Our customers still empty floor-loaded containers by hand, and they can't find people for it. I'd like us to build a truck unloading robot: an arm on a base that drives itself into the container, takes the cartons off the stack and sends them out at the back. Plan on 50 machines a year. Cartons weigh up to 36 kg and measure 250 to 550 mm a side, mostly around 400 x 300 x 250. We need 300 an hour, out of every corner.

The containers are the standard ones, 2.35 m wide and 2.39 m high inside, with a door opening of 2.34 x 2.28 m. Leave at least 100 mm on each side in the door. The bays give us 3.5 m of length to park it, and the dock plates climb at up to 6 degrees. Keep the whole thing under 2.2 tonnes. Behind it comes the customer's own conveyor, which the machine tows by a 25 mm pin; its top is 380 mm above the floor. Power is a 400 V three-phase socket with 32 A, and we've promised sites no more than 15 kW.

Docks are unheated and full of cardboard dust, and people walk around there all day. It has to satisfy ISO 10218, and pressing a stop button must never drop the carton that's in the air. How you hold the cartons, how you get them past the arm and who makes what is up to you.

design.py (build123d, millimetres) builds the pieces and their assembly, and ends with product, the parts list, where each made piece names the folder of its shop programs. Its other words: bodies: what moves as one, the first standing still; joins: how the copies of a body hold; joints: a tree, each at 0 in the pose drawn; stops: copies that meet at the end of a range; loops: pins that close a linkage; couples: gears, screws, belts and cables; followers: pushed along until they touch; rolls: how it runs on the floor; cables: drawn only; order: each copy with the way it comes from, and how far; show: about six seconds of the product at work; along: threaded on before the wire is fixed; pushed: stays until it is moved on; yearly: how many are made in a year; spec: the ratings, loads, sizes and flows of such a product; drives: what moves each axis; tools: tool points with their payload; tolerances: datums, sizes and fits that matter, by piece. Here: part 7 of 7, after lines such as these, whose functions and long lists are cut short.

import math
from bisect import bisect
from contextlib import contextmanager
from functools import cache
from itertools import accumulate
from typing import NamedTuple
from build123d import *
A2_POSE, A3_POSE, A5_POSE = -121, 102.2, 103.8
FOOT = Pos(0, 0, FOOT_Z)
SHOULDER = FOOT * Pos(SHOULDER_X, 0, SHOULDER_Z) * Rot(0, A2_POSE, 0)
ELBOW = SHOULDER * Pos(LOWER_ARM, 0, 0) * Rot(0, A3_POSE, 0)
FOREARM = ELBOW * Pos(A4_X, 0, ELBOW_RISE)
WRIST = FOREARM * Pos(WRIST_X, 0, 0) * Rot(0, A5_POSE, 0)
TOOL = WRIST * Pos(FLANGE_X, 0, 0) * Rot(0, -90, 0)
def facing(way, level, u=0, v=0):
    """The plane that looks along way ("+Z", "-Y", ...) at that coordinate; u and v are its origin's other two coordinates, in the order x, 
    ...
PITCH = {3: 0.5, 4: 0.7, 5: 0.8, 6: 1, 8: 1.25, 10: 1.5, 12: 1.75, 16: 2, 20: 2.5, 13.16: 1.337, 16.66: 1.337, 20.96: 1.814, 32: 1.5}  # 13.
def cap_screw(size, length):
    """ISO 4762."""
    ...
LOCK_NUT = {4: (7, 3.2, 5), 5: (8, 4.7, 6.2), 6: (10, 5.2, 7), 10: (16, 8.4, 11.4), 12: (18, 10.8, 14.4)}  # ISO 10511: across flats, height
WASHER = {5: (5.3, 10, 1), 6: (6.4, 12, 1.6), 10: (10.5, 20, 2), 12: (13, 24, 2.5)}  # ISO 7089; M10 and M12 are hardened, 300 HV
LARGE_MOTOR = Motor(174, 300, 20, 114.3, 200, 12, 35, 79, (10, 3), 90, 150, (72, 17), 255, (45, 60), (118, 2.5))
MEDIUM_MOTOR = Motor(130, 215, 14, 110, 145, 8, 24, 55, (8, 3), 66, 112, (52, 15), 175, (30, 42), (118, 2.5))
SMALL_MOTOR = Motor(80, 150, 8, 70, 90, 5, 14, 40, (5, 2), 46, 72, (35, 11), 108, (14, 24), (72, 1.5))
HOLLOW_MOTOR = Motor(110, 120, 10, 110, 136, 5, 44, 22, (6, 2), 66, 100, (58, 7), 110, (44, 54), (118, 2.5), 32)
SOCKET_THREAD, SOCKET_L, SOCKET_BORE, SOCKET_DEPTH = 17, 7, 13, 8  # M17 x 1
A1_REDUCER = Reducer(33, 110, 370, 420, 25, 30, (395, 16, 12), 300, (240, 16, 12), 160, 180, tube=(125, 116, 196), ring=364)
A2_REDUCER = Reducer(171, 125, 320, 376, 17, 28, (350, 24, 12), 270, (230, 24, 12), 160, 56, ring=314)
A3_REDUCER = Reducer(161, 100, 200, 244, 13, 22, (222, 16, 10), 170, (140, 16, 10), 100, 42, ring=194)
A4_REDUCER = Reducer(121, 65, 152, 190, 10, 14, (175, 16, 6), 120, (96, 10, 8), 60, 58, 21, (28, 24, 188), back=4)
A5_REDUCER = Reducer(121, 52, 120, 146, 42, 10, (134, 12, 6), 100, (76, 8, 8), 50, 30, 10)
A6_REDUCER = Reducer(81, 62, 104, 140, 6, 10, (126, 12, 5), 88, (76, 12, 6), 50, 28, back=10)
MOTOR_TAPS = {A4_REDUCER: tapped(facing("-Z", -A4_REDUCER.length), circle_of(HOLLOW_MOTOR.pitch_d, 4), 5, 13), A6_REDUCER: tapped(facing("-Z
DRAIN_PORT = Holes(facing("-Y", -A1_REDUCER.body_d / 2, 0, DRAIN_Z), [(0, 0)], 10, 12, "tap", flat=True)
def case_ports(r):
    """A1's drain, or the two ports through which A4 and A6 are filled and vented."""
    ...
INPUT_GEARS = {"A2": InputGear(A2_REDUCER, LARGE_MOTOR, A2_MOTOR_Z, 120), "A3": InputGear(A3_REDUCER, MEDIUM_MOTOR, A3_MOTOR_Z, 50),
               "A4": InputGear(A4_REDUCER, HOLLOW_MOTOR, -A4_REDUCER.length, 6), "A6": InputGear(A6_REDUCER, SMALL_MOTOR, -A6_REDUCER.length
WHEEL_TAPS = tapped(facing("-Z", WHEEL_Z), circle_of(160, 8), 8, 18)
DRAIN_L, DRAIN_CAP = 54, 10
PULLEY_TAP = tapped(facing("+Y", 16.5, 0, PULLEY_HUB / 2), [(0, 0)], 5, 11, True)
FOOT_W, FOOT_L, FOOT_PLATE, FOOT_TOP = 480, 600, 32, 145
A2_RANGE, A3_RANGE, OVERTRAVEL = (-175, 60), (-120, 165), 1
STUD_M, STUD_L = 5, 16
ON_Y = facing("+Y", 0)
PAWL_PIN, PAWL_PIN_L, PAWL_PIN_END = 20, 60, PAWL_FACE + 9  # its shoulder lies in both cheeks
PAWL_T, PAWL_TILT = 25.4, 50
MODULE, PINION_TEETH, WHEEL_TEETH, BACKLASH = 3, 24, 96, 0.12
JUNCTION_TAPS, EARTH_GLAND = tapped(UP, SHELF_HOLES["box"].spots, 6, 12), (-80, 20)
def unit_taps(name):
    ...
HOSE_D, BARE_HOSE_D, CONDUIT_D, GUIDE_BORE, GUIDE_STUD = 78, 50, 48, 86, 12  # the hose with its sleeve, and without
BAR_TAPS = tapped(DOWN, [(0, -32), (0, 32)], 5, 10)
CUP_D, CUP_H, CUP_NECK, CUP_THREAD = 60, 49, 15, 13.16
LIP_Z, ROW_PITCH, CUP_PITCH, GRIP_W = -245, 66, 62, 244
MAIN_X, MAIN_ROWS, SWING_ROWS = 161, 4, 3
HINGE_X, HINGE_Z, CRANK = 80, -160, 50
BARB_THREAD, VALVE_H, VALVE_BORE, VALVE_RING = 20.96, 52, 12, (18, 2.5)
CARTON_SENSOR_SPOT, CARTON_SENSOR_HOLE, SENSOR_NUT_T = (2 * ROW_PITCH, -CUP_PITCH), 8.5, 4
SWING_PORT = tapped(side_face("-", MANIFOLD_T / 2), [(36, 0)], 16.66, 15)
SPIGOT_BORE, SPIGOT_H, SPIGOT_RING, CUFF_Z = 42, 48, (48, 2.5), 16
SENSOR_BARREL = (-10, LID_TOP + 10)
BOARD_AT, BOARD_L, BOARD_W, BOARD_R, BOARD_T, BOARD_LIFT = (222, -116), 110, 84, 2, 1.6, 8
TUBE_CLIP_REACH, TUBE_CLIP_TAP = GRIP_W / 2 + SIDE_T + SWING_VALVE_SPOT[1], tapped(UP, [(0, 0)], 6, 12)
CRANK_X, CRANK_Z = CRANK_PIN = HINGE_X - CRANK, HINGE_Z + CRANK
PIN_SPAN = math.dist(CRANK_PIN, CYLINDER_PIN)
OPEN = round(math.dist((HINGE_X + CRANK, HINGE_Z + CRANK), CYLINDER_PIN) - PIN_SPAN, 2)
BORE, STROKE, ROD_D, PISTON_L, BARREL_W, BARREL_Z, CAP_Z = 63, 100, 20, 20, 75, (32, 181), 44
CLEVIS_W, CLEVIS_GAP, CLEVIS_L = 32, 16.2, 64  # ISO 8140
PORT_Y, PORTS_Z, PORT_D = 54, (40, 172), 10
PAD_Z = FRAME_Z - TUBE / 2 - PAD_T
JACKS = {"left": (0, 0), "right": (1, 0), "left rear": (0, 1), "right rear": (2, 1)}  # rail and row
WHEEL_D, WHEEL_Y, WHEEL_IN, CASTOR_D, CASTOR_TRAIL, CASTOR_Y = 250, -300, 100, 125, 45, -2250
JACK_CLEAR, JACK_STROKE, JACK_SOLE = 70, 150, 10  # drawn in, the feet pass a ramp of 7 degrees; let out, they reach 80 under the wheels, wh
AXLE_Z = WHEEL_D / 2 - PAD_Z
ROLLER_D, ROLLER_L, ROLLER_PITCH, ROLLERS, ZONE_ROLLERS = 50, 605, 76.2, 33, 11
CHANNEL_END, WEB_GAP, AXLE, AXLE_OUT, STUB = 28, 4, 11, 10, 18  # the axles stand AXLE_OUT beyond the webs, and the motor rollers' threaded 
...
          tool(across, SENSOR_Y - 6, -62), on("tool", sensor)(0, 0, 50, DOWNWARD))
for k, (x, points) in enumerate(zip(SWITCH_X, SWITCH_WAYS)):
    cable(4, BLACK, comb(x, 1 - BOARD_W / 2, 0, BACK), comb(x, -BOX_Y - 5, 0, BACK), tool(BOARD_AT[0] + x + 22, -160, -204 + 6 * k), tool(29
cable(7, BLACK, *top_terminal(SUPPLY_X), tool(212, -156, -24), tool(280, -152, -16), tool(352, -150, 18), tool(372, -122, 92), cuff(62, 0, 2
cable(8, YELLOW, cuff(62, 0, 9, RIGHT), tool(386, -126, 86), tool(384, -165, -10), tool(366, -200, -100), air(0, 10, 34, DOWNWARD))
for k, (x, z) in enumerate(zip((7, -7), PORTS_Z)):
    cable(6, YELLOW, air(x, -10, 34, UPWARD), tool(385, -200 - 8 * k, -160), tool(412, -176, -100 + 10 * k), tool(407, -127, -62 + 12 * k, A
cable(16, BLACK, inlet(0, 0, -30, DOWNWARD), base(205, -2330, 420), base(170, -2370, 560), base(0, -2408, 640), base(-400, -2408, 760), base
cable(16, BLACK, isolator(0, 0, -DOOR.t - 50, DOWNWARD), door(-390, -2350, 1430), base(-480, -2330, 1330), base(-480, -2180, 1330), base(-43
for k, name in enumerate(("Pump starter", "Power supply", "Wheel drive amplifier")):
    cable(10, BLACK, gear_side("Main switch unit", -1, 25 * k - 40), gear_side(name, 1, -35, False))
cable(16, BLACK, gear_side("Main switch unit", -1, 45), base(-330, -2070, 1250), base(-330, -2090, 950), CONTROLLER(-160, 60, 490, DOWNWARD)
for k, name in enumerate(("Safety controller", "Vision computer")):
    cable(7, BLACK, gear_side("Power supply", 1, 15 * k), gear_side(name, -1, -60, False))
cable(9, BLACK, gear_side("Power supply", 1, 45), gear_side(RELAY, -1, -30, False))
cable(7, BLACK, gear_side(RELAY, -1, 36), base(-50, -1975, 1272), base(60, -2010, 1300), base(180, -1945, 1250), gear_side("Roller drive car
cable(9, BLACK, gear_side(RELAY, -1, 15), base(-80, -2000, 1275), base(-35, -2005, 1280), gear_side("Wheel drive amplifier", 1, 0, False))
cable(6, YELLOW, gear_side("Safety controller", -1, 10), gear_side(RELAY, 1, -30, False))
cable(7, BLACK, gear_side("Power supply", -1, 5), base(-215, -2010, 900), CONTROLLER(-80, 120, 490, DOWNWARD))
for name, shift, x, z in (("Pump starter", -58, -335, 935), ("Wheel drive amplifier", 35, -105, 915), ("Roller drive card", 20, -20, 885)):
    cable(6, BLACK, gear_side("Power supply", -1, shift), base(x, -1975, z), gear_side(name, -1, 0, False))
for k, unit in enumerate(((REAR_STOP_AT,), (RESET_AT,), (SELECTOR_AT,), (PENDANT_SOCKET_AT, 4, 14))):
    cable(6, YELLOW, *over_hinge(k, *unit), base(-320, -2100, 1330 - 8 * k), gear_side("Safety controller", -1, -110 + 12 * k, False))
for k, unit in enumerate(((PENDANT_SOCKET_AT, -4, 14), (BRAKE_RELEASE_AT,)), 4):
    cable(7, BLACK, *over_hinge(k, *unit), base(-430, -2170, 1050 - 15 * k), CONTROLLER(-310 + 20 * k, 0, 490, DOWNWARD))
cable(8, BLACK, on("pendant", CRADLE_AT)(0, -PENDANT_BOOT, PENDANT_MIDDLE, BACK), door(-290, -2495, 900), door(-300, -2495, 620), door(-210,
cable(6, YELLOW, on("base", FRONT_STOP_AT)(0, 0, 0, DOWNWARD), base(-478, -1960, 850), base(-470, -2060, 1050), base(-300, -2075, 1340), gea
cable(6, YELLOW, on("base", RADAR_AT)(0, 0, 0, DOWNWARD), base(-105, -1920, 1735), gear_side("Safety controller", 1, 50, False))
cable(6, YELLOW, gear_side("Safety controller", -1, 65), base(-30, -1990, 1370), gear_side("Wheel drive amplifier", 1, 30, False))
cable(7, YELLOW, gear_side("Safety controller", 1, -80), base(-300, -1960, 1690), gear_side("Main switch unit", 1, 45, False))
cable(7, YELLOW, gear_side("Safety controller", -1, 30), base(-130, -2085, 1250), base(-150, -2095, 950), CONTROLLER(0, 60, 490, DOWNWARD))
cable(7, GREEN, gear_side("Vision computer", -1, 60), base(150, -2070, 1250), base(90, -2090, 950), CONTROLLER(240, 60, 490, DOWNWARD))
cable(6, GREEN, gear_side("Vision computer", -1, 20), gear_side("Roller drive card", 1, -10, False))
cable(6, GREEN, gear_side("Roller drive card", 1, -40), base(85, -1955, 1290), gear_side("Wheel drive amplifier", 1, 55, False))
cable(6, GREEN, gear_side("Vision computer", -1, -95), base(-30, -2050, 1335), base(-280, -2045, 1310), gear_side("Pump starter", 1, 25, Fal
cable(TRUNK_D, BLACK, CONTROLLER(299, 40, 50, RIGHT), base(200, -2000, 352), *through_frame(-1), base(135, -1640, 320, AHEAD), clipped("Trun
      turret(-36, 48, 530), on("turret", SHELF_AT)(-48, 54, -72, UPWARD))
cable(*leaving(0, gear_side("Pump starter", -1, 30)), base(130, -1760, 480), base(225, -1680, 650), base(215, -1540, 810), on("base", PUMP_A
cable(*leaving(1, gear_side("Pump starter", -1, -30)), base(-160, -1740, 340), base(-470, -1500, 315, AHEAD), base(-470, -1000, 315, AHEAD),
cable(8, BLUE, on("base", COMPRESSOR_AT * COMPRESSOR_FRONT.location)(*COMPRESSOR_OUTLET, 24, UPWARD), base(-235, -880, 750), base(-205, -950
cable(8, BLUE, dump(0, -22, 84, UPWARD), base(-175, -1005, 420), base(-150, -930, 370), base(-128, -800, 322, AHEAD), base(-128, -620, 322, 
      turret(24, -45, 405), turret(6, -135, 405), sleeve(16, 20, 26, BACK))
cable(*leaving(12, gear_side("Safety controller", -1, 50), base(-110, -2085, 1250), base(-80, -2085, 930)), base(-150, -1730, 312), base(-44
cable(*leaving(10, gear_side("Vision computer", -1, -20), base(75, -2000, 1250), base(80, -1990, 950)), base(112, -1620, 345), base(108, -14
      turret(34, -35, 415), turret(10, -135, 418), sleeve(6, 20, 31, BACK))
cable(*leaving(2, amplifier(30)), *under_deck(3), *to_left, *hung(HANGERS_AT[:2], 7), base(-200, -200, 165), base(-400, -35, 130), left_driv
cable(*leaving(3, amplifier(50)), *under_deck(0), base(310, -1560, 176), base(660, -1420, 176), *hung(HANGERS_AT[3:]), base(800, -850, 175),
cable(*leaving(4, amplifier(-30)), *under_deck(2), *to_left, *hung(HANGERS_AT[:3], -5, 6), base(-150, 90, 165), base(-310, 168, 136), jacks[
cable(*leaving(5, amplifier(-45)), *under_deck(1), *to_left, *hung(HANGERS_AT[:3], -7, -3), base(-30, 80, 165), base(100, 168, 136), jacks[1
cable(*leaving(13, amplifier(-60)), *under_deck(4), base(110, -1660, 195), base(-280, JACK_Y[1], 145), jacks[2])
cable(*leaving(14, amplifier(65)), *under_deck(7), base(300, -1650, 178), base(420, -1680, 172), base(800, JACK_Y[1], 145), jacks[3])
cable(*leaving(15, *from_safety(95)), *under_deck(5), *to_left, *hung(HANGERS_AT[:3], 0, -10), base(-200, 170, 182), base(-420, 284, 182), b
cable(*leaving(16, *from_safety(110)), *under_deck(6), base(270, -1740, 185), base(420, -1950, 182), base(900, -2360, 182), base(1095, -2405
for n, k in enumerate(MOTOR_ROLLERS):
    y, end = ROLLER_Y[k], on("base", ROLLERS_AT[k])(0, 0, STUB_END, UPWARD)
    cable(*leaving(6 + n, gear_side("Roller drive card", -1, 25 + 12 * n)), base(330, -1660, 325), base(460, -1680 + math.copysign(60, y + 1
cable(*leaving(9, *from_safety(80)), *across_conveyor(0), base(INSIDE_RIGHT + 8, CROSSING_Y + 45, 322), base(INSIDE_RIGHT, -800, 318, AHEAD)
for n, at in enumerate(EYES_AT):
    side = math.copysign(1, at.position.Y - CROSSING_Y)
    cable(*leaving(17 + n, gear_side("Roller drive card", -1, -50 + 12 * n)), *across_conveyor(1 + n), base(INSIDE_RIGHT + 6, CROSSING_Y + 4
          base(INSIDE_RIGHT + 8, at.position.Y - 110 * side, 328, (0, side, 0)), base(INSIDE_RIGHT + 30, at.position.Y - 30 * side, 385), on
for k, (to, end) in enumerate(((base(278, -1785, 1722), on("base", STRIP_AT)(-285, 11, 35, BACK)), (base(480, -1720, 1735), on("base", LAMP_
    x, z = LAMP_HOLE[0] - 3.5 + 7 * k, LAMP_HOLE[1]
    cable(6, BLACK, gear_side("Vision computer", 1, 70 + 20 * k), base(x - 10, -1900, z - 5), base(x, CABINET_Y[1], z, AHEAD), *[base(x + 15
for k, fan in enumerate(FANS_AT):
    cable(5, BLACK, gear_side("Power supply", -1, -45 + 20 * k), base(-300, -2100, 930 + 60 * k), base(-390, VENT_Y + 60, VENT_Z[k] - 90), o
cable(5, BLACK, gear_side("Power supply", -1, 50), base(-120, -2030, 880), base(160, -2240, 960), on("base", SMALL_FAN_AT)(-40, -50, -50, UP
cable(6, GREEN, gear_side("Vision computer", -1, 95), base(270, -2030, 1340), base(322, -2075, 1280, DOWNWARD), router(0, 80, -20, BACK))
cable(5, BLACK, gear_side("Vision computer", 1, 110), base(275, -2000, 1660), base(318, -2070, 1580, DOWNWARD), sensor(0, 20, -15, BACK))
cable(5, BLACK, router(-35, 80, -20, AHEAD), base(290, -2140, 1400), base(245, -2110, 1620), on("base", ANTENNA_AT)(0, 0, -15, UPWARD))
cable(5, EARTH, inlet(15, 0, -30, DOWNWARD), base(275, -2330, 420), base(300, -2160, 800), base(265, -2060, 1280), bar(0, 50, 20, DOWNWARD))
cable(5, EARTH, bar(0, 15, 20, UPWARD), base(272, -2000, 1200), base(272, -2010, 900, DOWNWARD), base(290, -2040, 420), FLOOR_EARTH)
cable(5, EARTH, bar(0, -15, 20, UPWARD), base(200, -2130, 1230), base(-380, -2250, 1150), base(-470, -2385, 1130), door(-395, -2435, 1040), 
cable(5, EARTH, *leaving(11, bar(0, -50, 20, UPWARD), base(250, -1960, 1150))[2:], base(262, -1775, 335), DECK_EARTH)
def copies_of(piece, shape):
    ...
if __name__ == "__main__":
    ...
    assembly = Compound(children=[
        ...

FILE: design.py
        *copies_of("Screw M5x40, thread lock", cap_screw(5, 40)),  # Screw M5x40, thread lock
        *copies_of("Screw M6x10, thread lock", cap_screw(6, 10)),  # Screw M6x10, thread lock
        *copies_of("Screw M6x12, thread lock", cap_screw(6, 12)),  # Screw M6x12, thread lock
        *copies_of("Screw M6x14", cap_screw(6, 14)),  # Screw M6x14
        *copies_of("Screw M6x14, thread lock", cap_screw(6, 14)),  # Screw M6x14, thread lock
        *copies_of("Screw M6x16, thread lock", cap_screw(6, 16)),  # Screw M6x16, thread lock
        *copies_of("Screw M6x20, thread lock", cap_screw(6, 20)),  # Screw M6x20, thread lock
        *copies_of("Screw M6x25, thread lock", cap_screw(6, 25)),  # Screw M6x25, thread lock
        *copies_of("Screw M5x10, thread lock", cap_screw(5, 10)),  # Screw M5x10, thread lock
        *copies_of("Screw M6x35, thread lock", cap_screw(6, 35)),  # Screw M6x35, thread lock
        *copies_of("Screw M6x50, thread lock", cap_screw(6, 50)),  # Screw M6x50, thread lock
        *copies_of("Screw M6x80, thread lock", cap_screw(6, 80)),  # Screw M6x80, thread lock
        *copies_of("Screw M8x16, thread lock", cap_screw(8, 16)),  # Screw M8x16, thread lock
        *copies_of("Screw M8x20, thread lock", cap_screw(8, 20)),  # Screw M8x20, thread lock
        *copies_of("Screw M8x25, thread lock", cap_screw(8, 25)),  # Screw M8x25, thread lock
        *copies_of("Screw M8x30, thread lock", cap_screw(8, 30)),  # Screw M8x30, thread lock
        *copies_of("Screw M8x40, thread lock", cap_screw(8, 40)),  # Screw M8x40, thread lock
        *copies_of("Screw M8x45, thread lock", cap_screw(8, 45)),  # Screw M8x45, thread lock
        *copies_of("Screw M8x50, thread lock", cap_screw(8, 50)),  # Screw M8x50, thread lock
        *copies_of("Screw M8x55, thread lock", cap_screw(8, 55)),  # Screw M8x55, thread lock
        *copies_of("Screw M8x60, thread lock", cap_screw(8, 60)),  # Screw M8x60, thread lock
        *copies_of("Screw M10x25, thread lock", cap_screw(10, 25)),  # Screw M10x25, thread lock
        *copies_of("Screw M10x35", cap_screw(10, 35)),  # Screw M10x35
        *copies_of("Screw M10x40, thread lock", cap_screw(10, 40)),  # Screw M10x40, thread lock
        *copies_of("Screw M10x50, thread lock", cap_screw(10, 50)),  # Screw M10x50, thread lock
        *copies_of("Screw M12x35, thread lock", cap_screw(12, 35)),  # Screw M12x35, thread lock
        *copies_of("Screw M5x55", cap_screw(5, 55)),  # Screw M5x55
        *copies_of("Screw M12x40, thread lock", cap_screw(12, 40)),  # Screw M12x40, thread lock
        *copies_of("Screw M12x45, thread lock", cap_screw(12, 45)),  # Screw M12x45, thread lock
        *copies_of("Screw M12x50, thread lock", cap_screw(12, 50)),  # Screw M12x50, thread lock
        *copies_of("Screw M12x65, thread lock", cap_screw(12, 65)),  # Screw M12x65, thread lock
        *copies_of("Screw M12x120, thread lock", cap_screw(12, 120)),  # Screw M12x120, thread lock
        *copies_of("Screw M20x55, thread lock", cap_screw(20, 55)),  # Screw M20x55, thread lock
    ])


# ================================================================ the product
ARM_BLUE, DARK, LIGHT, BLACK_PAINT, SATIN_BLACK = "#17499c paint", "#3a3d44 paint", "#b9c4d2 paint", "#1c1d20 paint", "#202226 paint"
IRON, CAST_AL, AL, STEEL, TUBE_STEEL = "ductile iron", "aluminium A356", "aluminium 6061-T6", "mild steel S235", "structural steel S355"  # lower arm, elbow housing, forearm and wrist body are heat treated to T6 before they are machined
MADE = {
    (TUBE_STEEL, BLACK_PAINT): ["Long rail", "Short rail", "Left cross tube", "Right cross tube", "Pedestal tube", "Pump bearer"],
    (STEEL, BLACK_PAINT): ["Running gear pad", "Scanner plate", "Tow lug", "Left deck", "Right deck", "Mounting plate", "Turret bracket", "Hose bracket", "Shelf", "Camera plate"],
    (TUBE_STEEL, "blackened steel"): ["Stop pawl"],
    (STEEL, ARM_BLUE): ["A2 stop plate", "A3 stop plate"],
    (STEEL, DARK): ["Left channel", "Right channel", "Kick panel", "Boom gusset"],
    (STEEL, "#566075 paint"): ["Wall band"],
    (STEEL, "#4a4845 paint"): ["Front guard", "Rear guard", "Guard stay"],
    (STEEL, LIGHT): ["Cabinet shell", "Cabinet floor", "Cabinet roof", "Door frame", "Cabinet door"],
    (STEEL, "zinc steel"): ["Gear plate"],
    (IRON, BLACK_PAINT): ["Foot"],
    (IRON, ARM_BLUE): ["Turret"],
    (CAST_AL, ARM_BLUE): ["Lower arm", "Elbow housing", "Elbow cover", "Forearm", "Wrist body"],
    (CAST_AL, "#8b909c paint"): ["Sensor mast"],
    (STEEL, "white paint"): ["Lamp bracket"],
    (AL, ARM_BLUE): ["Belt cover", "Wrist cover"],
    (AL, "aluminium"): ["Motor plate", "Adapter", "Carrier plate", "Hose truss", "Bell mouth"],
    (AL, SATIN_BLACK): ["Main manifold", "Swing manifold", "Main lid", "Swing lid", "Vacuum chest", "Chest lid", "Inlet block", "Hose spigot", "Clamp post", "Camera arm", "Side plate", "Hinge arm", "Crank arm", "Cylinder lug", "Stop box pad"],
    ("aluminium 6063-T6", SATIN_BLACK): ["Camera post", "Corner post", "Lamp boom", "Pawl buffer"],
    ("aluminium 6063-T6", ARM_BLUE): ["A2 stop buffer", "A3 stop buffer"],
    ("alloy steel 42CrMo4", "blackened steel"): ["A1 wheel", "A1 pinion", "Pinion end plate", "Trunnion", "Tool flange"],
    ("stainless steel 304", "stainless steel"): ["Inlet pipe", "Feed tube"],
    ("foam", "black rubber"): ["Main gasket", "Swing gasket", "Chest gasket"],
    ("ASA", "#2c2e34 plastic"): ["Board cover"],
    ("rubber NR", "black rubber"): ["Corner bumper"],
    ("FR4", "green"): ["Valve board"],
}


def bought(name, material, finish, grams, threads=(), **more):
    return {"bought": name, "material": material, "finish": finish, "grams": grams, **({"threads": list(threads)} if threads else {}), **more}


def thread(d, z0, z1, male=True, pitch=None, at=Pos()):
    return {"male": male, "d": d, "pitch": pitch or PITCH[d], "from": tuple(point(at, z=z0)), "to": tuple(point(at, z=z1))}


def motor_pieces(name, m, sold, kg):
    sold += ", shaft seal and O-ring" + ", M17 hybrid socket" * (not m.in_oil)
    parts = {"housing": ("aluminium", BLACK_PAINT, 0.24), "stator": ("steel", "copper", 0.4), "rotor": ("steel", "steel", 0.22), "brake": ("steel", "zinc steel", 0.09), "resolver": ("steel", "#2f7d4a plastic", 0.02), "bearing": ("steel", "steel", 0.015)}
    seals = {f"{name} O-ring": bought(sold, "rubber NBR", "black rubber", 2), f"{name} shaft seal": bought(sold, "rubber NBR", "black rubber", m.seal[1] // 8)}
    taps = {"rotor": m.shaft_tap.threads()} if m.in_oil else {"housing": [thread(SOCKET_THREAD, -SOCKET_L, 0, True, 1, m.socket.location)]}
    return seals | {f"{name} {part}": bought(sold, material, look, round(kg * 1000 * share), taps.get(part, ())) for part, (material, look, share) in parts.items()}


def reducer_pieces(axis, r, sold, kg, taps=()):
    sold = f"{sold}, {r.ratio} to 1"
    ring = {f"{axis} reducer O-ring": bought(sold, "rubber NBR", "black rubber", 10)} if r.ring else {}
    if r is A4_REDUCER:
        ring = {f"{axis} reducer {part}": bought(sold, "rubber NBR", "black rubber", grams) for part, grams in (("tube seal", 6), ("shaft O-ring", 0.3))}
    case_taps = [tap for group in [*case_ports(r), *([MOTOR_TAPS[r]] if r in MOTOR_TAPS else [])] for tap in group.threads()]
    return {**ring, f"{axis} reducer case": bought(sold, "steel", ARM_BLUE, round(kg * 380), case_taps), f"{axis} reducer carrier": bought(sold, "steel", "steel", round(kg * 538), r.out_holes.threads()),
            f"{axis} reducer bearing": bought(sold, "steel", "chrome", round(kg * 25)), f"{axis} reducer seal": bought(sold, "rubber NBR", "black rubber", round(kg * 2)), f"{axis} reducer input": bought(sold, "steel", "blackened steel", round(kg * 30), taps)}


PUMP = "dry claw vacuum pump 250 m3/h with motor 400 V 5.5 kW"
WHEEL_DRIVE = "wheel drive, 290 N m at the wheel: servo motor 1.5 kW with brake and encoder, bevel gearbox 70:1, polyurethane wheel 250 x 80"
CASTOR, JACK = "heavy swivel castor, 125 x 50 polyurethane, 700 kg", "electric screw jack actuator 24 V, 10 kN, 150 stroke, self-locking, with encoder and rubber sole"
ROLLER, MOTOR_ROLLER = "conveyor roller 50 x 605, two grooves, sprung 11 mm hexagon axle", "motor roller 50 x 605, 24 V 50 W, geared, with Hall encoder and M12 stub"
STOP, CYLINDER = "emergency stop station 68 x 68, 40 mm head, latching, 2 NC, 24 V 4 A", "compact air cylinder ISO 21287, 63 x 100, 2182 N out and 1962 N in at 7 bar, with oversize rod ending in M16 fine thread, pneumatic cushions for 4 J, rear clevis, two 24 V end switches, and an exhaust throttle with pilot-operated check valve in each port"
CUP, VALVE = "bellows suction cup 60 mm, 1.5 folds, polyurethane, G1/4 male with sealing ring and flow check valve, 95 N", "vacuum solenoid valve 3/2, normally open, 12 mm bore, flange-mounted, 24 V 4 W"
OPEN_CUP = "bellows suction cup 60 mm, 1.5 folds, polyurethane, G1/4 male with sealing ring, 95 N"
ISOLATOR = "rotary cam switch 400 V 32 A, 0-1, 3-pole, plate 64 x 64, main switch with padlock handle"
HINGE, LOCK = "enclosure hinge with a stop at 120 degrees", "quarter-turn lock with square key, flange and gasket"
WORK_LAMP, CAMERA_HEAD = "LED light bar 124 mm, 24 V 8 W, wired through", "stereo depth camera with projector, Ethernet, 24 V 10 W"
COMPRESSOR = "oil-free air compressor with receiver in its housing, 400 V 750 W, 8 bar"
PLUG = "keyed M17 hybrid plug with coupling nut: 4 power poles for 630 V 14 A, 2 for the brake, 6 for the resolver"
NUT_THREAD = [thread(SOCKET_THREAD, 1 - SOCKET_L, 2, False, 1)]
DRAIN = "oil drain tube M10, 54 long, with sealing ring and screw cap"
BANJO = "swivel elbow G3/8 with sealing rings and a 32 mm hose tail"
SWIVEL = "swivel elbow for a 50 mm vacuum hose, with sealed ball race, hose clamps and foot"
G2 = 2.309
pieces = {name: {"folder": name.lower().replace(" ", "_"), "material": material, "finish": finish} for (material, finish), names in MADE.items() for name in names}
pieces["Inlet pipe"]["threads"] = [thread(PIPE_THREAD, 0, PIPE_NOSE - 4, pitch=G2), thread(PIPE_THREAD, PIPE_L, PIPE_L - PIPE_NOSE + 4, pitch=G2)]
pieces |= {name: {"bought": f"ISO4762 M{size}x{length}", "finish": "blackened steel" if size > 8 else "zinc steel"} for name, (size, length) in SCREWS.items()}
pieces |= {
    **motor_pieces("Large motor", LARGE_MOTOR, "AC servo motor 5 kW, 20 N m, 4500 rpm, with 24 V brake 32 N m and resolver", 26),
    **motor_pieces("Medium motor", MEDIUM_MOTOR, "AC servo motor 3 kW, 10 N m, 4500 rpm, with 24 V brake 16 N m and resolver", 12),
    **motor_pieces("Hollow motor", HOLLOW_MOTOR, "hollow-shaft AC servo motor 1.2 kW, 4 N m, 5000 rpm, with 24 V brake 5 N m and resolver", 4.5),
    **motor_pieces("Small motor", SMALL_MOTOR, "AC servo motor 1.2 kW, 3.8 N m, 5000 rpm, with 24 V brake 5 N m and resolver", 3.8),
    **reducer_pieces("A1", A1_REDUCER, "hollow cycloidal reducer 3100 N m with main bearings", 64, WHEEL_TAPS.threads()),
    **reducer_pieces("A2", A2_REDUCER, "cycloidal reducer 4400 N m with main bearings", 58),
    **reducer_pieces("A3", A3_REDUCER, "cycloidal reducer 1600 N m with main bearings", 22),
    **reducer_pieces("A4", A4_REDUCER, "hollow cycloidal reducer 490 N m with main bearings for 1660 N m of tilt", 8.5, INPUT_GEARS["A4"].hole.threads()),
    **reducer_pieces("A5", A5_REDUCER, "cycloidal reducer 340 N m with main bearings", 4.4),
    **reducer_pieces("A6", A6_REDUCER, "cycloidal reducer 245 N m with main bearings", 3.8, INPUT_GEARS["A6"].hole.threads()),
    "Turret shaft seal": bought("radial shaft seal 125 x 150 x 12", "rubber NBR", "black rubber", 90),
    "Oil plug, thread sealant": {"bought": "ISO4026 M10x12"}, "Grease plug, thread sealant": {"bought": "ISO4026 M5x6"}, "Pulley set screw, thread lock": {"bought": "ISO4026 M5x10"},
    "Gear set screw, thread lock": {"bought": "ISO4026 M5x6"},
    "Buffer stud, thread lock": {"bought": f"ISO4026 M{STUD_M}x{STUD_L}"},
    "Drain tube": bought(DRAIN, "steel", "zinc steel", 60, [thread(DRAIN_PORT.d, 0, -10), thread(12, DRAIN_L - 8, DRAIN_L, pitch=1.5)]), "Drain cap": bought(DRAIN, "steel", "zinc steel", 11, [thread(12, DRAIN_L - 7, DRAIN_L, False, 1.5)]),
    "Pawl pin": bought("shoulder screw ISO 7379, 20 x 60, M16, with thread lock", "steel", "blackened steel", 250, [thread(16, -PAWL_PIN_L, -PAWL_PIN_L - 22)]),
    "Angled motor plug": bought(PLUG + ", angled", "zinc", "nickel", 35), "Coupling nut": bought(PLUG + ", angled", "brass", "nickel", 14, NUT_THREAD),
    "Long motor plug": bought(PLUG + ", long", "zinc", "nickel", 80), "Long coupling nut": bought(PLUG + ", long", "aluminium", "nickel", 38, NUT_THREAD),
    "Post angle": bought("corner bracket 40 x 40 for slotted profile", "aluminium", SATIN_BLACK, 30),
    **{f"Lock nut M{size}": {"bought": f"ISO10511 M{size}"} for size in LOCK_NUT}, **{f"Washer M{size}": {"bought": f"ISO7089 M{size}"} for size in WASHER}, "Spigot O-ring": {"bought": "ORING 48x2.5"},
    "Gasket washer": bought("small washer ISO 7092, 6.4 x 11 x 1.6", "stainless steel", "stainless steel", 0.8),
    "Rivet nut": bought("blind rivet nut M5, flat head, sheet 0.5-3, steel", "steel", "zinc steel", 2, [thread(5, -6.5, -12, False)]),
    "Toothed washer": bought("serrated lock washer DIN 6798, 6.4 x 11 x 0.7", "steel", "zinc steel", 0.4), "Earth lug": bought("bare ring terminal 6 mm2, M6", "copper", "tin", 2),
    "Lead grommet": bought("rubber snap grommet for a 20 mm hole, 20 x 15, 3 mm panel", "rubber", "black rubber", 2, flexible=True),
    "Deck grommet": bought("rubber grommet for a 90 mm hole, 90 x 80, 8 mm panel", "rubber", "black rubber", 40, flexible=True),

    "Valve lead grommet": bought("split grommet strip that grips six leads of 5 mm", "rubber", "black rubber", 12), "Supply lead grommet": bought("split grommet strip that grips a lead of 7 mm and five of 5 mm", "rubber", "black rubber", 15),
    "Switch lead grommet": bought("split grommet strip that grips three leads of 4 mm", "rubber", "black rubber", 10),
    "Cable gland frame": bought("split multi-cable gland frame 244 x 90, with inserts that grip the cables", "PA6", BLACK, 420),
    **{f"{name} clip{part}": bought(f"rubber-lined steel cable clamp {d} mm with a long foot, M6", material, finish, round(share * d))
       for name, d in (("Trunk", TRUNK_D), ("Hose", BARE_HOSE_D), ("Sleeve", HOSE_D)) for part, material, finish, share in (("", "steel", "zinc steel", 0.55), (" liner", "rubber", "black rubber", 0.14))},
    "Foot dowel": {"bought": "ISO2338 16x36"}, "Tool dowel": {"bought": "ISO2338 8x16"}, "Frame dowel": {"bought": "ISO2338 8x20"}, "Forearm dowel": {"bought": "ISO2338 8x20"},
    "Forearm diamond pin": bought("diamond locating pin 8 x 20, hardened", "steel", "steel", 7),
    "Toothed pulley": bought("timing pulley HTD 5M, 30 teeth, 15 mm belt, bore 14, keyway", "aluminium", "aluminium", 95, [thread(5, 0, -9.5, False, at=PULLEY_TAP.places()[0])]),
    "Toothed belt": bought("timing belt HTD 5M, 5 mm pitch, 15 wide, endless, 600 long, 120 teeth", "rubber", "black rubber", 28, flexible=True),
    **{f"Wrist bearing {ring} ring": bought("ball bearing 6012-2RS, 60 x 95 x 18", "steel", "steel", 210) for ring in ("outer", "inner")},
    "Junction box": bought("junction box with sockets for motor and resolver leads, and a resolver card that keeps the counts of turns", "aluminium", BLACK_PAINT, 1400, JUNCTION_TAPS.threads()),
    "Depth camera": bought("depth camera, Ethernet, 24 V 5 W", "aluminium", "#c9ced6 paint", 180),
    "Slot nut": bought("slot nut M6 for an 8 mm slot", "steel", "zinc steel", 10, [thread(6, 0, -6.5, False)]),
    "Hose guide": bought("hinged hose guide ring 86, stud M10 with thread lock", "PA6", BLACK, 240, [thread(10, 0, -GUIDE_STUD)]),
    "Offset hose guide": bought("hinged hose guide ring 86 on an offset arm, stud M10 with thread lock", "PA6", BLACK, 270, [thread(10, 0, -GUIDE_STUD)]),
    "Hose protector": bought("two-part wear protector for corrugated hose", "PA6", "#6d727c plastic", 350),
    "Hose wear ring": bought("hinged wear ring for corrugated hose", "PA6", BLACK, 180),
    "Hose end clamp": bought("hinged end clamp for corrugated hose 78, toggle catch, stud M10 with thread lock", "PA6", BLACK, 260, [thread(10, 0, -GUIDE_STUD)]),
    "Tube clip": bought("pipe clip 32 with a foot threaded M6", "stainless steel", "stainless steel", 70, TUBE_CLIP_TAP.threads()), "Inlet O-ring": {"bought": "ORING 65x2.5"},
    "Feed elbow": bought("hose elbow 32, slit socket with seal and band clamp", "PA6", BLACK, 60),
    "Swing fitting": bought(BANJO, "steel", "#4a4d55 paint", 150, [thread(SWING_PORT.d, 0, -10)]), "Swing banjo": bought(BANJO, "PA6", BLACK, 80),
    "Hose ferrule": bought("end cuff for 32 mm spiral hose, with band clamp", "PA6", BLACK, 45),
    "Gusset spacer": bought("spacer for M6, 20 x 6", "steel", "zinc steel", 13), "Bumper sleeve": bought("flanged compression limiter for M5, 8 x 9", "steel", "zinc steel", 3),
    "Conduit gland": bought("angled feed-through connector M32, multi-pole, for a 48 mm conduit", "zinc", BLACK_PAINT, 320, [thread(32, 0, -24)]),
    "Elbow lamp": bought(WORK_LAMP, "aluminium", "white paint", 220, BAR_TAPS.threads()), "Elbow lamp lens": bought(WORK_LAMP, "PC", "white plastic", 25),
    "Camera head": bought(CAMERA_HEAD, "aluminium", SATIN_BLACK, 480, unit_taps("Camera head").threads()), "Camera head lens": bought(CAMERA_HEAD, "glass", "clear", 2),
    "Overview camera": bought("wide-angle colour camera, Ethernet, 24 V 4 W", "aluminium", SATIN_BLACK, 300, unit_taps("Overview camera").threads()),
    "Distance sensor": bought("laser distance sensor to 8 m, Ethernet, 24 V 2 W", "aluminium", SATIN_BLACK, 130, unit_taps("Distance sensor").threads()),
    "Mast grommet": bought("rubber grommet for a 50 mm hole and three leads", "rubber", "black rubber", 35), "Shelf grommet": bought("rubber grommet for a 25 mm hole and three leads", "rubber", "black rubber", 7),
    "Suction cup": bought(CUP, "TPU", "#1f9a55 plastic", 19, flexible=True), "Suction cup fitting": bought(CUP, "brass", "nickel", 25, [thread(CUP_THREAD, 0, 9.5)]),
    "Sensing cup": bought(OPEN_CUP, "TPU", "#1f9a55 plastic", 19, flexible=True), "Sensing cup fitting": bought(OPEN_CUP, "brass", "nickel", 23, [thread(CUP_THREAD, 0, 9.5)]),
    "Carton sensor": bought("optical sensor M8 x 1 with background suppression, 50 mm, 24 V PNP", "stainless steel", "stainless steel", 18, [thread(8, *SENSOR_BARREL, pitch=1)]),
    "Sensor nut": bought("thin nut ISO 8675, M8 x 1, with thread lock", "stainless steel", "stainless steel", 3, [thread(8, 0, SENSOR_NUT_T, False, 1)]),
    "Zone valve": bought(VALVE, "aluminium", "#39445a paint", 320), "Swing valve": bought(VALVE + ", slit side socket with seal and band clamp for 32 mm tube", "aluminium", SATIN_BLACK, 340), "Valve O-ring": {"bought": "ORING 18x2.5"},
    "Hose barb": bought("hose fitting G1/2 with sealing ring, 16 mm barb", "brass", "nickel", 45, [thread(BARB_THREAD, 0, -10)]),
    "Hose cuff": bought("swivel hose cuff 50 with seal, band clamp and ports for air and bus", "stainless steel", "stainless steel", 220),
    "Filter cuff": bought("hose cuff 50 with seal and a band clamp at each end", "stainless steel", "stainless steel", 160),
    "Swivel elbow": bought(SWIVEL, "aluminium", "aluminium", 700), "Swivel spigot": bought(SWIVEL, "stainless steel", "stainless steel", 430),
    "Vacuum sensor": bought("vacuum sensor G1/4 with sealing ring, 0 to -1 bar, 24 V", "stainless steel", "stainless steel", 60, [thread(CUP_THREAD, 0, -9)]),
    "Air valve": bought("pneumatic solenoid valve 5/2, G1/8, 24 V DC 3 W", "aluminium", "aluminium", 170),
    "Cylinder barrel": bought(CYLINDER, "aluminium", "aluminium", 1350, [thread(PORT_D, BARREL_W / 2, BARREL_W / 2 - 5, False, 1, facing("+Y", 0, 0, z).location) for z in PORTS_Z]),
    "Piston rod": bought(CYLINDER, "steel", "chrome", 580, [thread(16, PIN_SPAN - CLEVIS_L, PIN_SPAN - CLEVIS_L + 26, pitch=1.5)]),
    "Cylinder throttle": bought(CYLINDER, "brass", "nickel", 35, [thread(PORT_D, BARREL_W / 2, BARREL_W / 2 - 5, True, 1, ON_Y.location)]), "Cylinder switch": bought(CYLINDER, "PA6", BLACK, 3),
    "Rod clevis": bought("rod clevis ISO 8140, M16 x 1.5, bore 16, with thread lock", "steel", "zinc steel", 290, [thread(16, -CLEVIS_L, -32, False, 1.5)]),
    "Clevis pin": bought("shoulder screw ISO 7379, 16 x 32, M12", "steel", "blackened steel", 100, [thread(12, -CLEVIS_W, -CLEVIS_W - 18)]),
    "Pivot bush": bought("composite bush 16 x 18 x 15", "steel", "tin", 6),
    "Hinge pin": bought("shoulder screw ISO 7379, 12 x 12, M10, with thread lock", "steel", "blackened steel", 35, [thread(10, -12, -28)]),
    "Hinge bush": bought("flanged composite bush 12 x 14 x 9, flange 20", "steel", "tin", 4),
    "Board standoff": bought("hexagon standoff M3 x 8, male and female", "brass", "nickel", 2, [thread(3, 0, -6), thread(3, BOARD_LIFT, 2, False)]),
    "Carton": bought("shipping carton 410 x 300 x 258", "card", "#c9a377 paint", 600, prop=True),
    "Wheel drive": bought(WHEEL_DRIVE, "steel", DARK, 24000), "Drive wheel": bought(WHEEL_DRIVE, "polyurethane", "#8c2f22 plastic", 14000),
    "Castor plate": bought(CASTOR, "steel", "zinc steel", 1500), "Castor fork": bought(CASTOR, "steel", "zinc steel", 2200), "Castor wheel": bought(CASTOR, "polyurethane", "#8c2f22 plastic", 2100),
    "Jack case": bought(JACK, "steel", DARK, 5600), "Jack ram": bought(JACK, "steel", "chrome", 1840), "Jack sole": bought(JACK, "rubber", "black rubber", 90),
    "Roller tube": bought(ROLLER, "steel", "zinc steel", 1250), "Roller axle": bought(ROLLER, "steel", "steel", 520),
    "Motor roller tube": bought(MOTOR_ROLLER, "steel", "zinc steel", 1250), "Motor roller axle": bought(MOTOR_ROLLER, "steel", "steel", 1900, [thread(12, -WEB_GAP, STUB_END)]),
    "Round belt": bought("round drive belt 5 mm, polyurethane, endless, 270 long", "TPU", BLUE, 6),
    "Emergency stop box": bought(STOP, "PC", "#e8c51c plastic", 130), "Emergency stop button": bought(STOP, "PC", "#c0281e plastic", 50),
    "Reset button": bought("push button station 68 x 68, blue, 1 NO, 24 V", "PC", "#2a6fd0 plastic", 150),
    "Mode selector": bought("key switch station 68 x 68, automatic and manual, two channels, key free in both", "PC", "#8a8d92 plastic", 190),
    "Brake release unit": bought("brake release unit for six 24 V brakes, with its own battery, axis selector and hold-to-run button", "PC", "#8a8d92 plastic", 750),
    "Teach pendant": bought("teach pendant with touch screen, three-position enabling switches, stop button and 10 m lead, 24 V 10 W", "ABS", "#2c2e34 plastic", 1400),
    "Pendant cradle": bought("wall cradle for the teach pendant", "ABS", "#2c2e34 plastic", 380), "Pendant socket": bought("keyed M23 panel socket with angled plug, 17 poles, 24 V", "zinc", "nickel", 160),
    "Presence radar": bought("safety radar sensor against restart with a person in its field, 100 x 70 degrees, 5 m, two safe outputs, 24 V 4 W", "PA6", "#e8c51c plastic", 400),
    "Safety scanner": bought("safety laser scanner, 275 degrees, 5.5 m field, two safe outputs, 24 V 7 W", "aluminium", "#e8c51c paint", 1150),
    "Photo-eye": bought("photoelectric sensor with background suppression, 600 mm, 24 V", "ABS", BLACK, 40),
    "Air dump valve": bought("two-channel safety exhaust valve G1/4 with regulator and silencer, 24 V 4 W, vents when dead", "aluminium", "aluminium", 900),
    "Low-voltage contactor unit": bought("two safety contactors in series with mirror contacts, 24 V DC 30 A", "PA6", "#8a8d92 plastic", 600),
    "Door seal": bought("self-adhesive hollow rubber profile 12 x 18, as a frame", "rubber EPDM", "black rubber", 300, flexible=True),
    "Door hinge post": bought(HINGE, "zinc", BLACK_PAINT, 190), "Door hinge strap": bought(HINGE, "zinc", BLACK_PAINT, 80),
    "Door lock case": bought(LOCK, "zinc", BLACK_PAINT, 170), "Door lock cam": bought(LOCK, "steel", "zinc steel", 65),
    "Pump stage": bought(PUMP, "cast iron", "#5d7590 paint", 135000, [thread(PIPE_THREAD, PUMP_H + 42, PUMP_H + 16, False, G2, Pos(*PUMP_INLET))]), "Pump shroud": bought(PUMP, "ABS", "#d3d5da plastic", 6000),
    "Pump motor": bought(PUMP, "aluminium", "#c5c7cc paint", 42000), "Pump lifting eye": bought(PUMP, "steel", "#1c5fd0 paint", 300),
    "Pipe elbow": bought("street elbow G2, stainless", "stainless steel", "stainless steel", 900, [thread(PIPE_THREAD, -ELBOW_LEG, -ELBOW_LEG - 20, pitch=G2), thread(PIPE_THREAD, ELBOW_BEND + 24, ELBOW_BEND + 2, False, G2, facing("+X", 0).location)]),
    "Inlet filter": bought("vacuum inlet filter G2 with paper cartridge", "steel", "zinc steel", 3200, [thread(PIPE_THREAD, FILTER_PORT, FILTER_PORT - 22, False, G2, facing("-X", 0).location)]),
    "Air compressor": bought(COMPRESSOR, "steel", "#8e9bb8 paint", 32000), "Compressor knob": bought(COMPRESSOR, "PA6", BLACK, 25), "Compressor gauge": bought(COMPRESSOR, "steel", "chrome", 50),
    "Compressor coupling": bought(COMPRESSOR, "PA6", BLUE, 8),
    "Arm controller": bought("robot controller with six servo drives, 400 V 25 A, with 24 V logic input, safe stop and safe limits of range and speed", "steel", DARK, 70000),
    "Main switch unit": bought("switchgear unit 400 V: breaker 32 A, RCD type B, branch breakers and two safety contactors", "PA6", "#8a8d92 plastic", 3500),
    "Safety controller": bought("safety logic controller 24 V, two channels", "PC", "#e8c51c plastic", 900),
    "Vision computer": bought("industrial computer with Ethernet switch and 24 V outputs, 150 W", "aluminium", SATIN_BLACK, 4200),
    "Pump starter": bought("motor starter 400 V 5.5 kW with phase-sequence relay, 24 V logic input and an outlet for the compressor", "PA6", "#8a8d92 plastic", 2200),
    "Power supply": bought("power supply 400 V to 24 V 40 A, with fused outputs", "aluminium", "aluminium", 2900),
    "Wheel drive amplifier": bought("servo amplifier 2 x 1.5 kW with four 24 V jack outputs, 24 V logic input and safe torque off", "aluminium", DARK, 4500),
    "Roller drive card": bought("drive card for three motor rollers and their photo-eyes, 24 V, with a logic input of its own", "PC", "#2c2e34 plastic", 350),
    "Earth bar": bought("earth bar with screw terminals for 6 mm2", "brass", "brass", 380),
    "Plate spacer": bought("hexagon standoff M6 x 30, female-female, 10 across flats, brass", "brass", "brass", 16, [thread(6, 0, SPACER_DEPTH, False), thread(6, SPACER_L, SPACER_L - SPACER_DEPTH, False)]),
    "Filter fan": bought("filter fan 24 V 19 W, 230 m3/h, with louvred grille and gasket", "ABS", "#d3d5da plastic", 2000),
    "Small filter fan": bought("filter fan 24 V 6 W with louvred grille and gasket", "ABS", "#d3d5da plastic", 600),
    **{name: bought(sold, "aluminium", DARK, grams, wall_unit_taps(name).threads()) for name, sold, grams in (
        ("Radio router", "industrial mobile-network and WLAN router, 24 V 10 W over Ethernet", 600), ("Cabinet temperature sensor", "temperature sensor 24 V in a wall housing", 110))},
    "Roof antenna": bought("low-profile outside antenna for mobile network and WLAN, 90 across, with connector and gasket", "ABS", BLACK, 160, ANTENNA_TAPS.threads()),
    "Isolator plate": bought(ISOLATOR, "ABS", "#e8c51c plastic", 20), "Isolator knob": bought(ISOLATOR, "PA6", "#c0281e plastic", 16), "Isolator body": bought(ISOLATOR, "PA6", BLACK, 170, ISOLATOR_TAPS.threads()),
    "Supply inlet": bought("CEE appliance inlet 400 V 32 A, five poles", "PA6", "#c0281e plastic", 300),
    **{f"{lamp}{part}": bought(sold, material, finish, grams) for lamp, sold, whole in (("Light strip", "LED light strip 600 mm, 24 V 15 W", 900), ("Boom lamp", "LED bar lamp 220 mm, 24 V 20 W", 180))
       for part, material, finish, grams in (("", "aluminium", "#7f8ba0 paint", 0.8 * whole), (" diffuser", "PC", "white plastic", 0.2 * whole))},
}

bodies = {"base": []}
for piece, copies in COPIES.items():
    for n, (body, _) in enumerate(copies, 1):
        bodies.setdefault(body, []).append(f"{piece}-{n}")


def joint(name, on_body, moves, frame, axis=Z, span=None, kind="hinge", **more):
    return {"name": name, "type": kind, "on": on_body, "moves": moves, "at": tuple(frame.position), "axis": tuple(way(frame, axis)), **({"range": [round(v, 2) for v in span]} if span else {}), **more}


def drive(name, motor, n, rated, peak, speed):
    return {"joint": name, "by": [f"{motor} stator-{n}", f"{motor} rotor-{n}"], "rated": rated, "peak": peak, "speed": speed, "brake": True}


def geared(axis, follows, r):
    return {"follows": follows, "drive": axis, "ratio": r.ratio, "between": [f"{axis} reducer input-1", f"{axis} reducer carrier-1"], "unit": True}


nearer_motor = lambda k: (k + 1, k) if k % ZONE_ROLLERS >= ZONE_ROLLERS // 2 else (k, k + 1)
product = {
    "name": "Container unloading robot: six-axis arm with suction gripper on a wheeled base",
    "yearly": 50,
    "pieces": pieces,
    "bodies": bodies,
    "joins": JOINS,
    # The six axes have the arm's own ranges; the first three meet a buffer 1 to 3 degrees beyond. Safe limits hold A1 to 80 degrees a second within 30 of its ends, where the arm points at the cabinet,
    # and keep the arm off the conveyor, deck, pump and cabinet, the gripper off the arm, and the wrist within the hose's slack; those zones aren't listed
    "joints": [
        joint("A1", "base", "turret", FOOT * Pos(0, 0, FOOT_TOP + 50), span=(A1_AHEAD - 185, A1_AHEAD + 185)),
        joint("A2", "turret", "lower arm", SHOULDER * Pos(0, -50, 0), Y, [end - A2_POSE for end in A2_RANGE]),
        joint("A3", "lower arm", "elbow", ELBOW * Pos(0, -150, 0), Y, [end - A3_POSE for end in A3_RANGE]),
        joint("A4", "elbow", "forearm", FOREARM * Pos(-30, 0, 0), X, (-180, 180)),
        joint("A5", "forearm", "wrist", WRIST, Y, (-125 - A5_POSE, 125 - A5_POSE)),
        joint("A6", "wrist", "tool", A6 * Pos(0, 0, -25), Z, (-350, 350)),
        joint("A1 input", "turret", "A1 input", A1 * Pos(0, 0, -80)), joint("A1 rotor", "turret", "A1 rotor", A1_MOTOR), joint("A2 rotor", "turret", "A2 rotor", A2_MOTOR),
        joint("A3 rotor", "elbow", "A3 rotor", A3_MOTOR), joint("A4 rotor", "elbow", "A4 rotor", A4_MOTOR), joint("A5 input", "forearm", "A5 input", A5 * Pos(0, 0, -35), -Z),
        joint("A5 rotor", "forearm", "A5 rotor", A5_MOTOR), joint("A6 rotor", "wrist", "A6 rotor", A6_MOTOR),
        joint("protector", "lower arm", "protector", PROTECTOR_AT, slack=True),  # it turns freely in the hose's corrugations
        joint("wear ring", "tool", "wear ring", WEAR_RING_AT, slack=True),  # and so does this ring
        joint("banjo", "swing plate", "banjo", BANJO_AT),
        joint("hose swivel", "base", "swivel spigot", SWIVEL_AT * Pos(0, 0, SWIVEL_NECK - 12)),
        joint("pawl", "base", "pawl", PAWL_AXIS, span=(0, 2 * PAWL_TILT)),
        joint("isolator", "door", "isolator knob", ISOLATOR_AT, -Z, (0, 60), holds_by=["Isolator knob-1", "Isolator body-1"]),
        *(joint(name, body, f"{name} button", at * Pos(0, 0, STOP_H - 5), -Z, (0, STOP_TRAVEL), "slide", holds_by=[f"Emergency stop button-{n}", f"Emergency stop box-{n}"])
          for n, (name, body, at) in enumerate((("stop", "base", STOP_AT), ("front stop", "base", FRONT_STOP_AT), ("rear stop", "door", REAR_STOP_AT)), 1)),

        joint("pendant", "door", "pendant", CRADLE_AT * Pos(0, CRADLE_DEPTH / 2, PENDANT_MIDDLE), Y, (0, CRADLE_DEPTH + PENDANT_BOOT), "slide", loose=True),
        joint("door", "base", "door", HINGES_AT[1], -Z, (0, DOOR_SWING), after={"lock 1": 90, "lock 2": 90}),
        *(joint(f"lock {n}", "door", f"cam {n}", at, span=(0, 90), holds_by=[f"Door lock cam-{n}", f"Door lock case-{n}"]) for n, at in enumerate(LOCKS_AT, 1)),
        joint("swing", "tool", "swing plate", TOOL * Pos(HINGE_X, 0, HINGE_Z), Y, (0, 90)),
        joint("cylinder pivot", "tool", "cylinder", CYLINDER_AT, Y, (-5, 5)),
        joint("stroke", "cylinder", "piston", CYLINDER_AT * Pos(0, 0, 150), Z, (OPEN, 0), "slide"),
        *(j for n, side in enumerate(SIDES) for j in (
            joint(f"{side} wheel", "base", f"{side} wheel", Pos(point(DRIVES_AT[n], 0, 0, AXLE_Z)), -X),
            joint(f"{side} swivel", "base", f"{side} fork", CASTORS_AT[n] * Pos(0, 0, -28)),
            joint(f"{side} castor", f"{side} fork", f"{side} castor", CASTORS_AT[n] * Pos(0, -CASTOR_TRAIL, CASTOR_D / 2 - PAD_Z), -X))),
        *(joint(f"{name} jack", "base", f"{name} ram", at * Pos(0, 0, -60), -Z, (0, JACK_STROKE), "slide") for name, at in zip(JACKS, JACKS_AT)),
        *(joint(f"roller {k + 1}", "base", f"roller {k + 1}", at * Pos(0, 0, ROLLER_L / 2)) for k, at in enumerate(ROLLERS_AT)),
    ],
    "loops": [{"between": ["piston", "swing plate"], "at": tuple(point(TOOL, CRANK_PIN[0], 0, CRANK_PIN[1])), "axis": (0, 1, 0)}],
    "stops": [{"joint": "stroke", "at": 0, "between": ["Piston rod-1", "Cylinder barrel-1"]}, {"joint": "door", "at": DOOR_SWING, "between": ["Door hinge strap-2", "Door hinge post-2"]}],
    "followers": [{"joint": "pawl", "between": ["Stop pawl-1", "Turret-1"], "pushed": True}],
    "couples": [
        geared("A1", "A1 input", A1_REDUCER), {"follows": "A1 rotor", "drive": "A1 input", "ratio": -WHEEL_TEETH / PINION_TEETH, "between": ["A1 pinion-1", "A1 wheel-1"]},
        geared("A2", "A2 rotor", A2_REDUCER), geared("A3", "A3 rotor", A3_REDUCER), geared("A4", "A4 rotor", A4_REDUCER), geared("A5", "A5 input", A5_REDUCER), geared("A6", "A6 rotor", A6_REDUCER),
        {"follows": "A5 rotor", "drive": "A5 input", "between": ["Toothed pulley-2", "Toothed pulley-1"], "belt": "Toothed belt-1"},
        *({"follows": f"roller {a + 1}", "drive": f"roller {b + 1}", "between": [roller_tubes[a], roller_tubes[b]], "belt": belt} for belt, (a, b) in zip(round_belts, map(nearer_motor, BELTED))),
    ],
    # the arm's rated torque: the motor's x the ratio x 0.8 to 0.85, or the reducer's if that is less, and its peak up to 2.5 times that; the others as their makers give them
    "drives": [
        drive("A1", "Large motor", 1, 2100, 5300, 180), drive("A2", "Large motor", 2, 2900, 7200, 158), drive("A3", "Medium motor", 1, 1360, 3400, 160),
        drive("A4", "Hollow motor", 1, 400, 980, 230), drive("A5", "Small motor", 2, 340, 850, 230), drive("A6", "Small motor", 1, 245, 610, 320),
        {"joint": "stroke", "by": ["Cylinder barrel-1", "Piston rod-1"], "rated": 1670, "peak": 1960, "speed": 160},
        *({"joint": f"{side} wheel", "by": [f"Wheel drive-{n}", f"Drive wheel-{n}"], "rated": 290, "peak": 700, "speed": 230, "brake": True} for n, side in enumerate(SIDES, 1)),
        *({"joint": f"{name} jack", "by": [f"Jack case-{n}", f"Jack ram-{n}"], "rated": 10000, "peak": 12000, "speed": 5, "brake": True} for n, name in enumerate(JACKS, 1)),
        *({"joint": f"roller {k + 1}", "by": [f"Motor roller axle-{n}", f"Motor roller tube-{n}"], "rated": 2, "peak": 5, "speed": 1150} for n, k in enumerate(MOTOR_ROLLERS, 1)),
    ],
    "tools": [{"on": "Main manifold-1", "at": tuple(point(MAIN, ROW_PITCH * MAIN_ROWS / 2, 0, 0)), "payload_kg": 36}],
    "rolls": {"along": (0, 1, 0), "wheels": [[f"{side} {kind}", f"{copy}-{n}"] for n, side in enumerate(SIDES, 1) for kind, copy in (("wheel", "Drive wheel"), ("castor", "Castor wheel"))]},
    "tolerances": {"together": [["Side plate", "Carrier plate"], ["Side plate", "Main manifold"]]},
    "cables": CABLES,
    "order": STEPS[0],
    "show": [
        {"move": {"A1": -45, "A2": 26, "A3": 37, "A5": -58}, "seconds": 1.6},
        {"move": {"stroke": OPEN, **{f"roller {k + 1}": 720 for k in MOTOR_ROLLERS}}, "seconds": 0.8},
        {"move": {"A1": 80, "A2": 22, "A3": 5, "A4": 15, "A5": -30, "A6": 10}, "seconds": 1.8},
        {"move": {"stroke": 0}, "seconds": 0.6},
        {"move": {"A1": 0, "A2": 0, "A3": 0, "A4": 0, "A5": 0, "A6": 0}, "seconds": 1.5},
    ],
    "spec": {"grams": 1_750_000, "volts": 400, "watts": 15000,
             "flows": [{"of": "air", "bar": -0.6, "in": tuple(point(BARBS_AT[0], z=18)), "out": tuple(point(SPIGOT_AT, z=SPIGOT_H - 5)), "bore": 10}]},
}
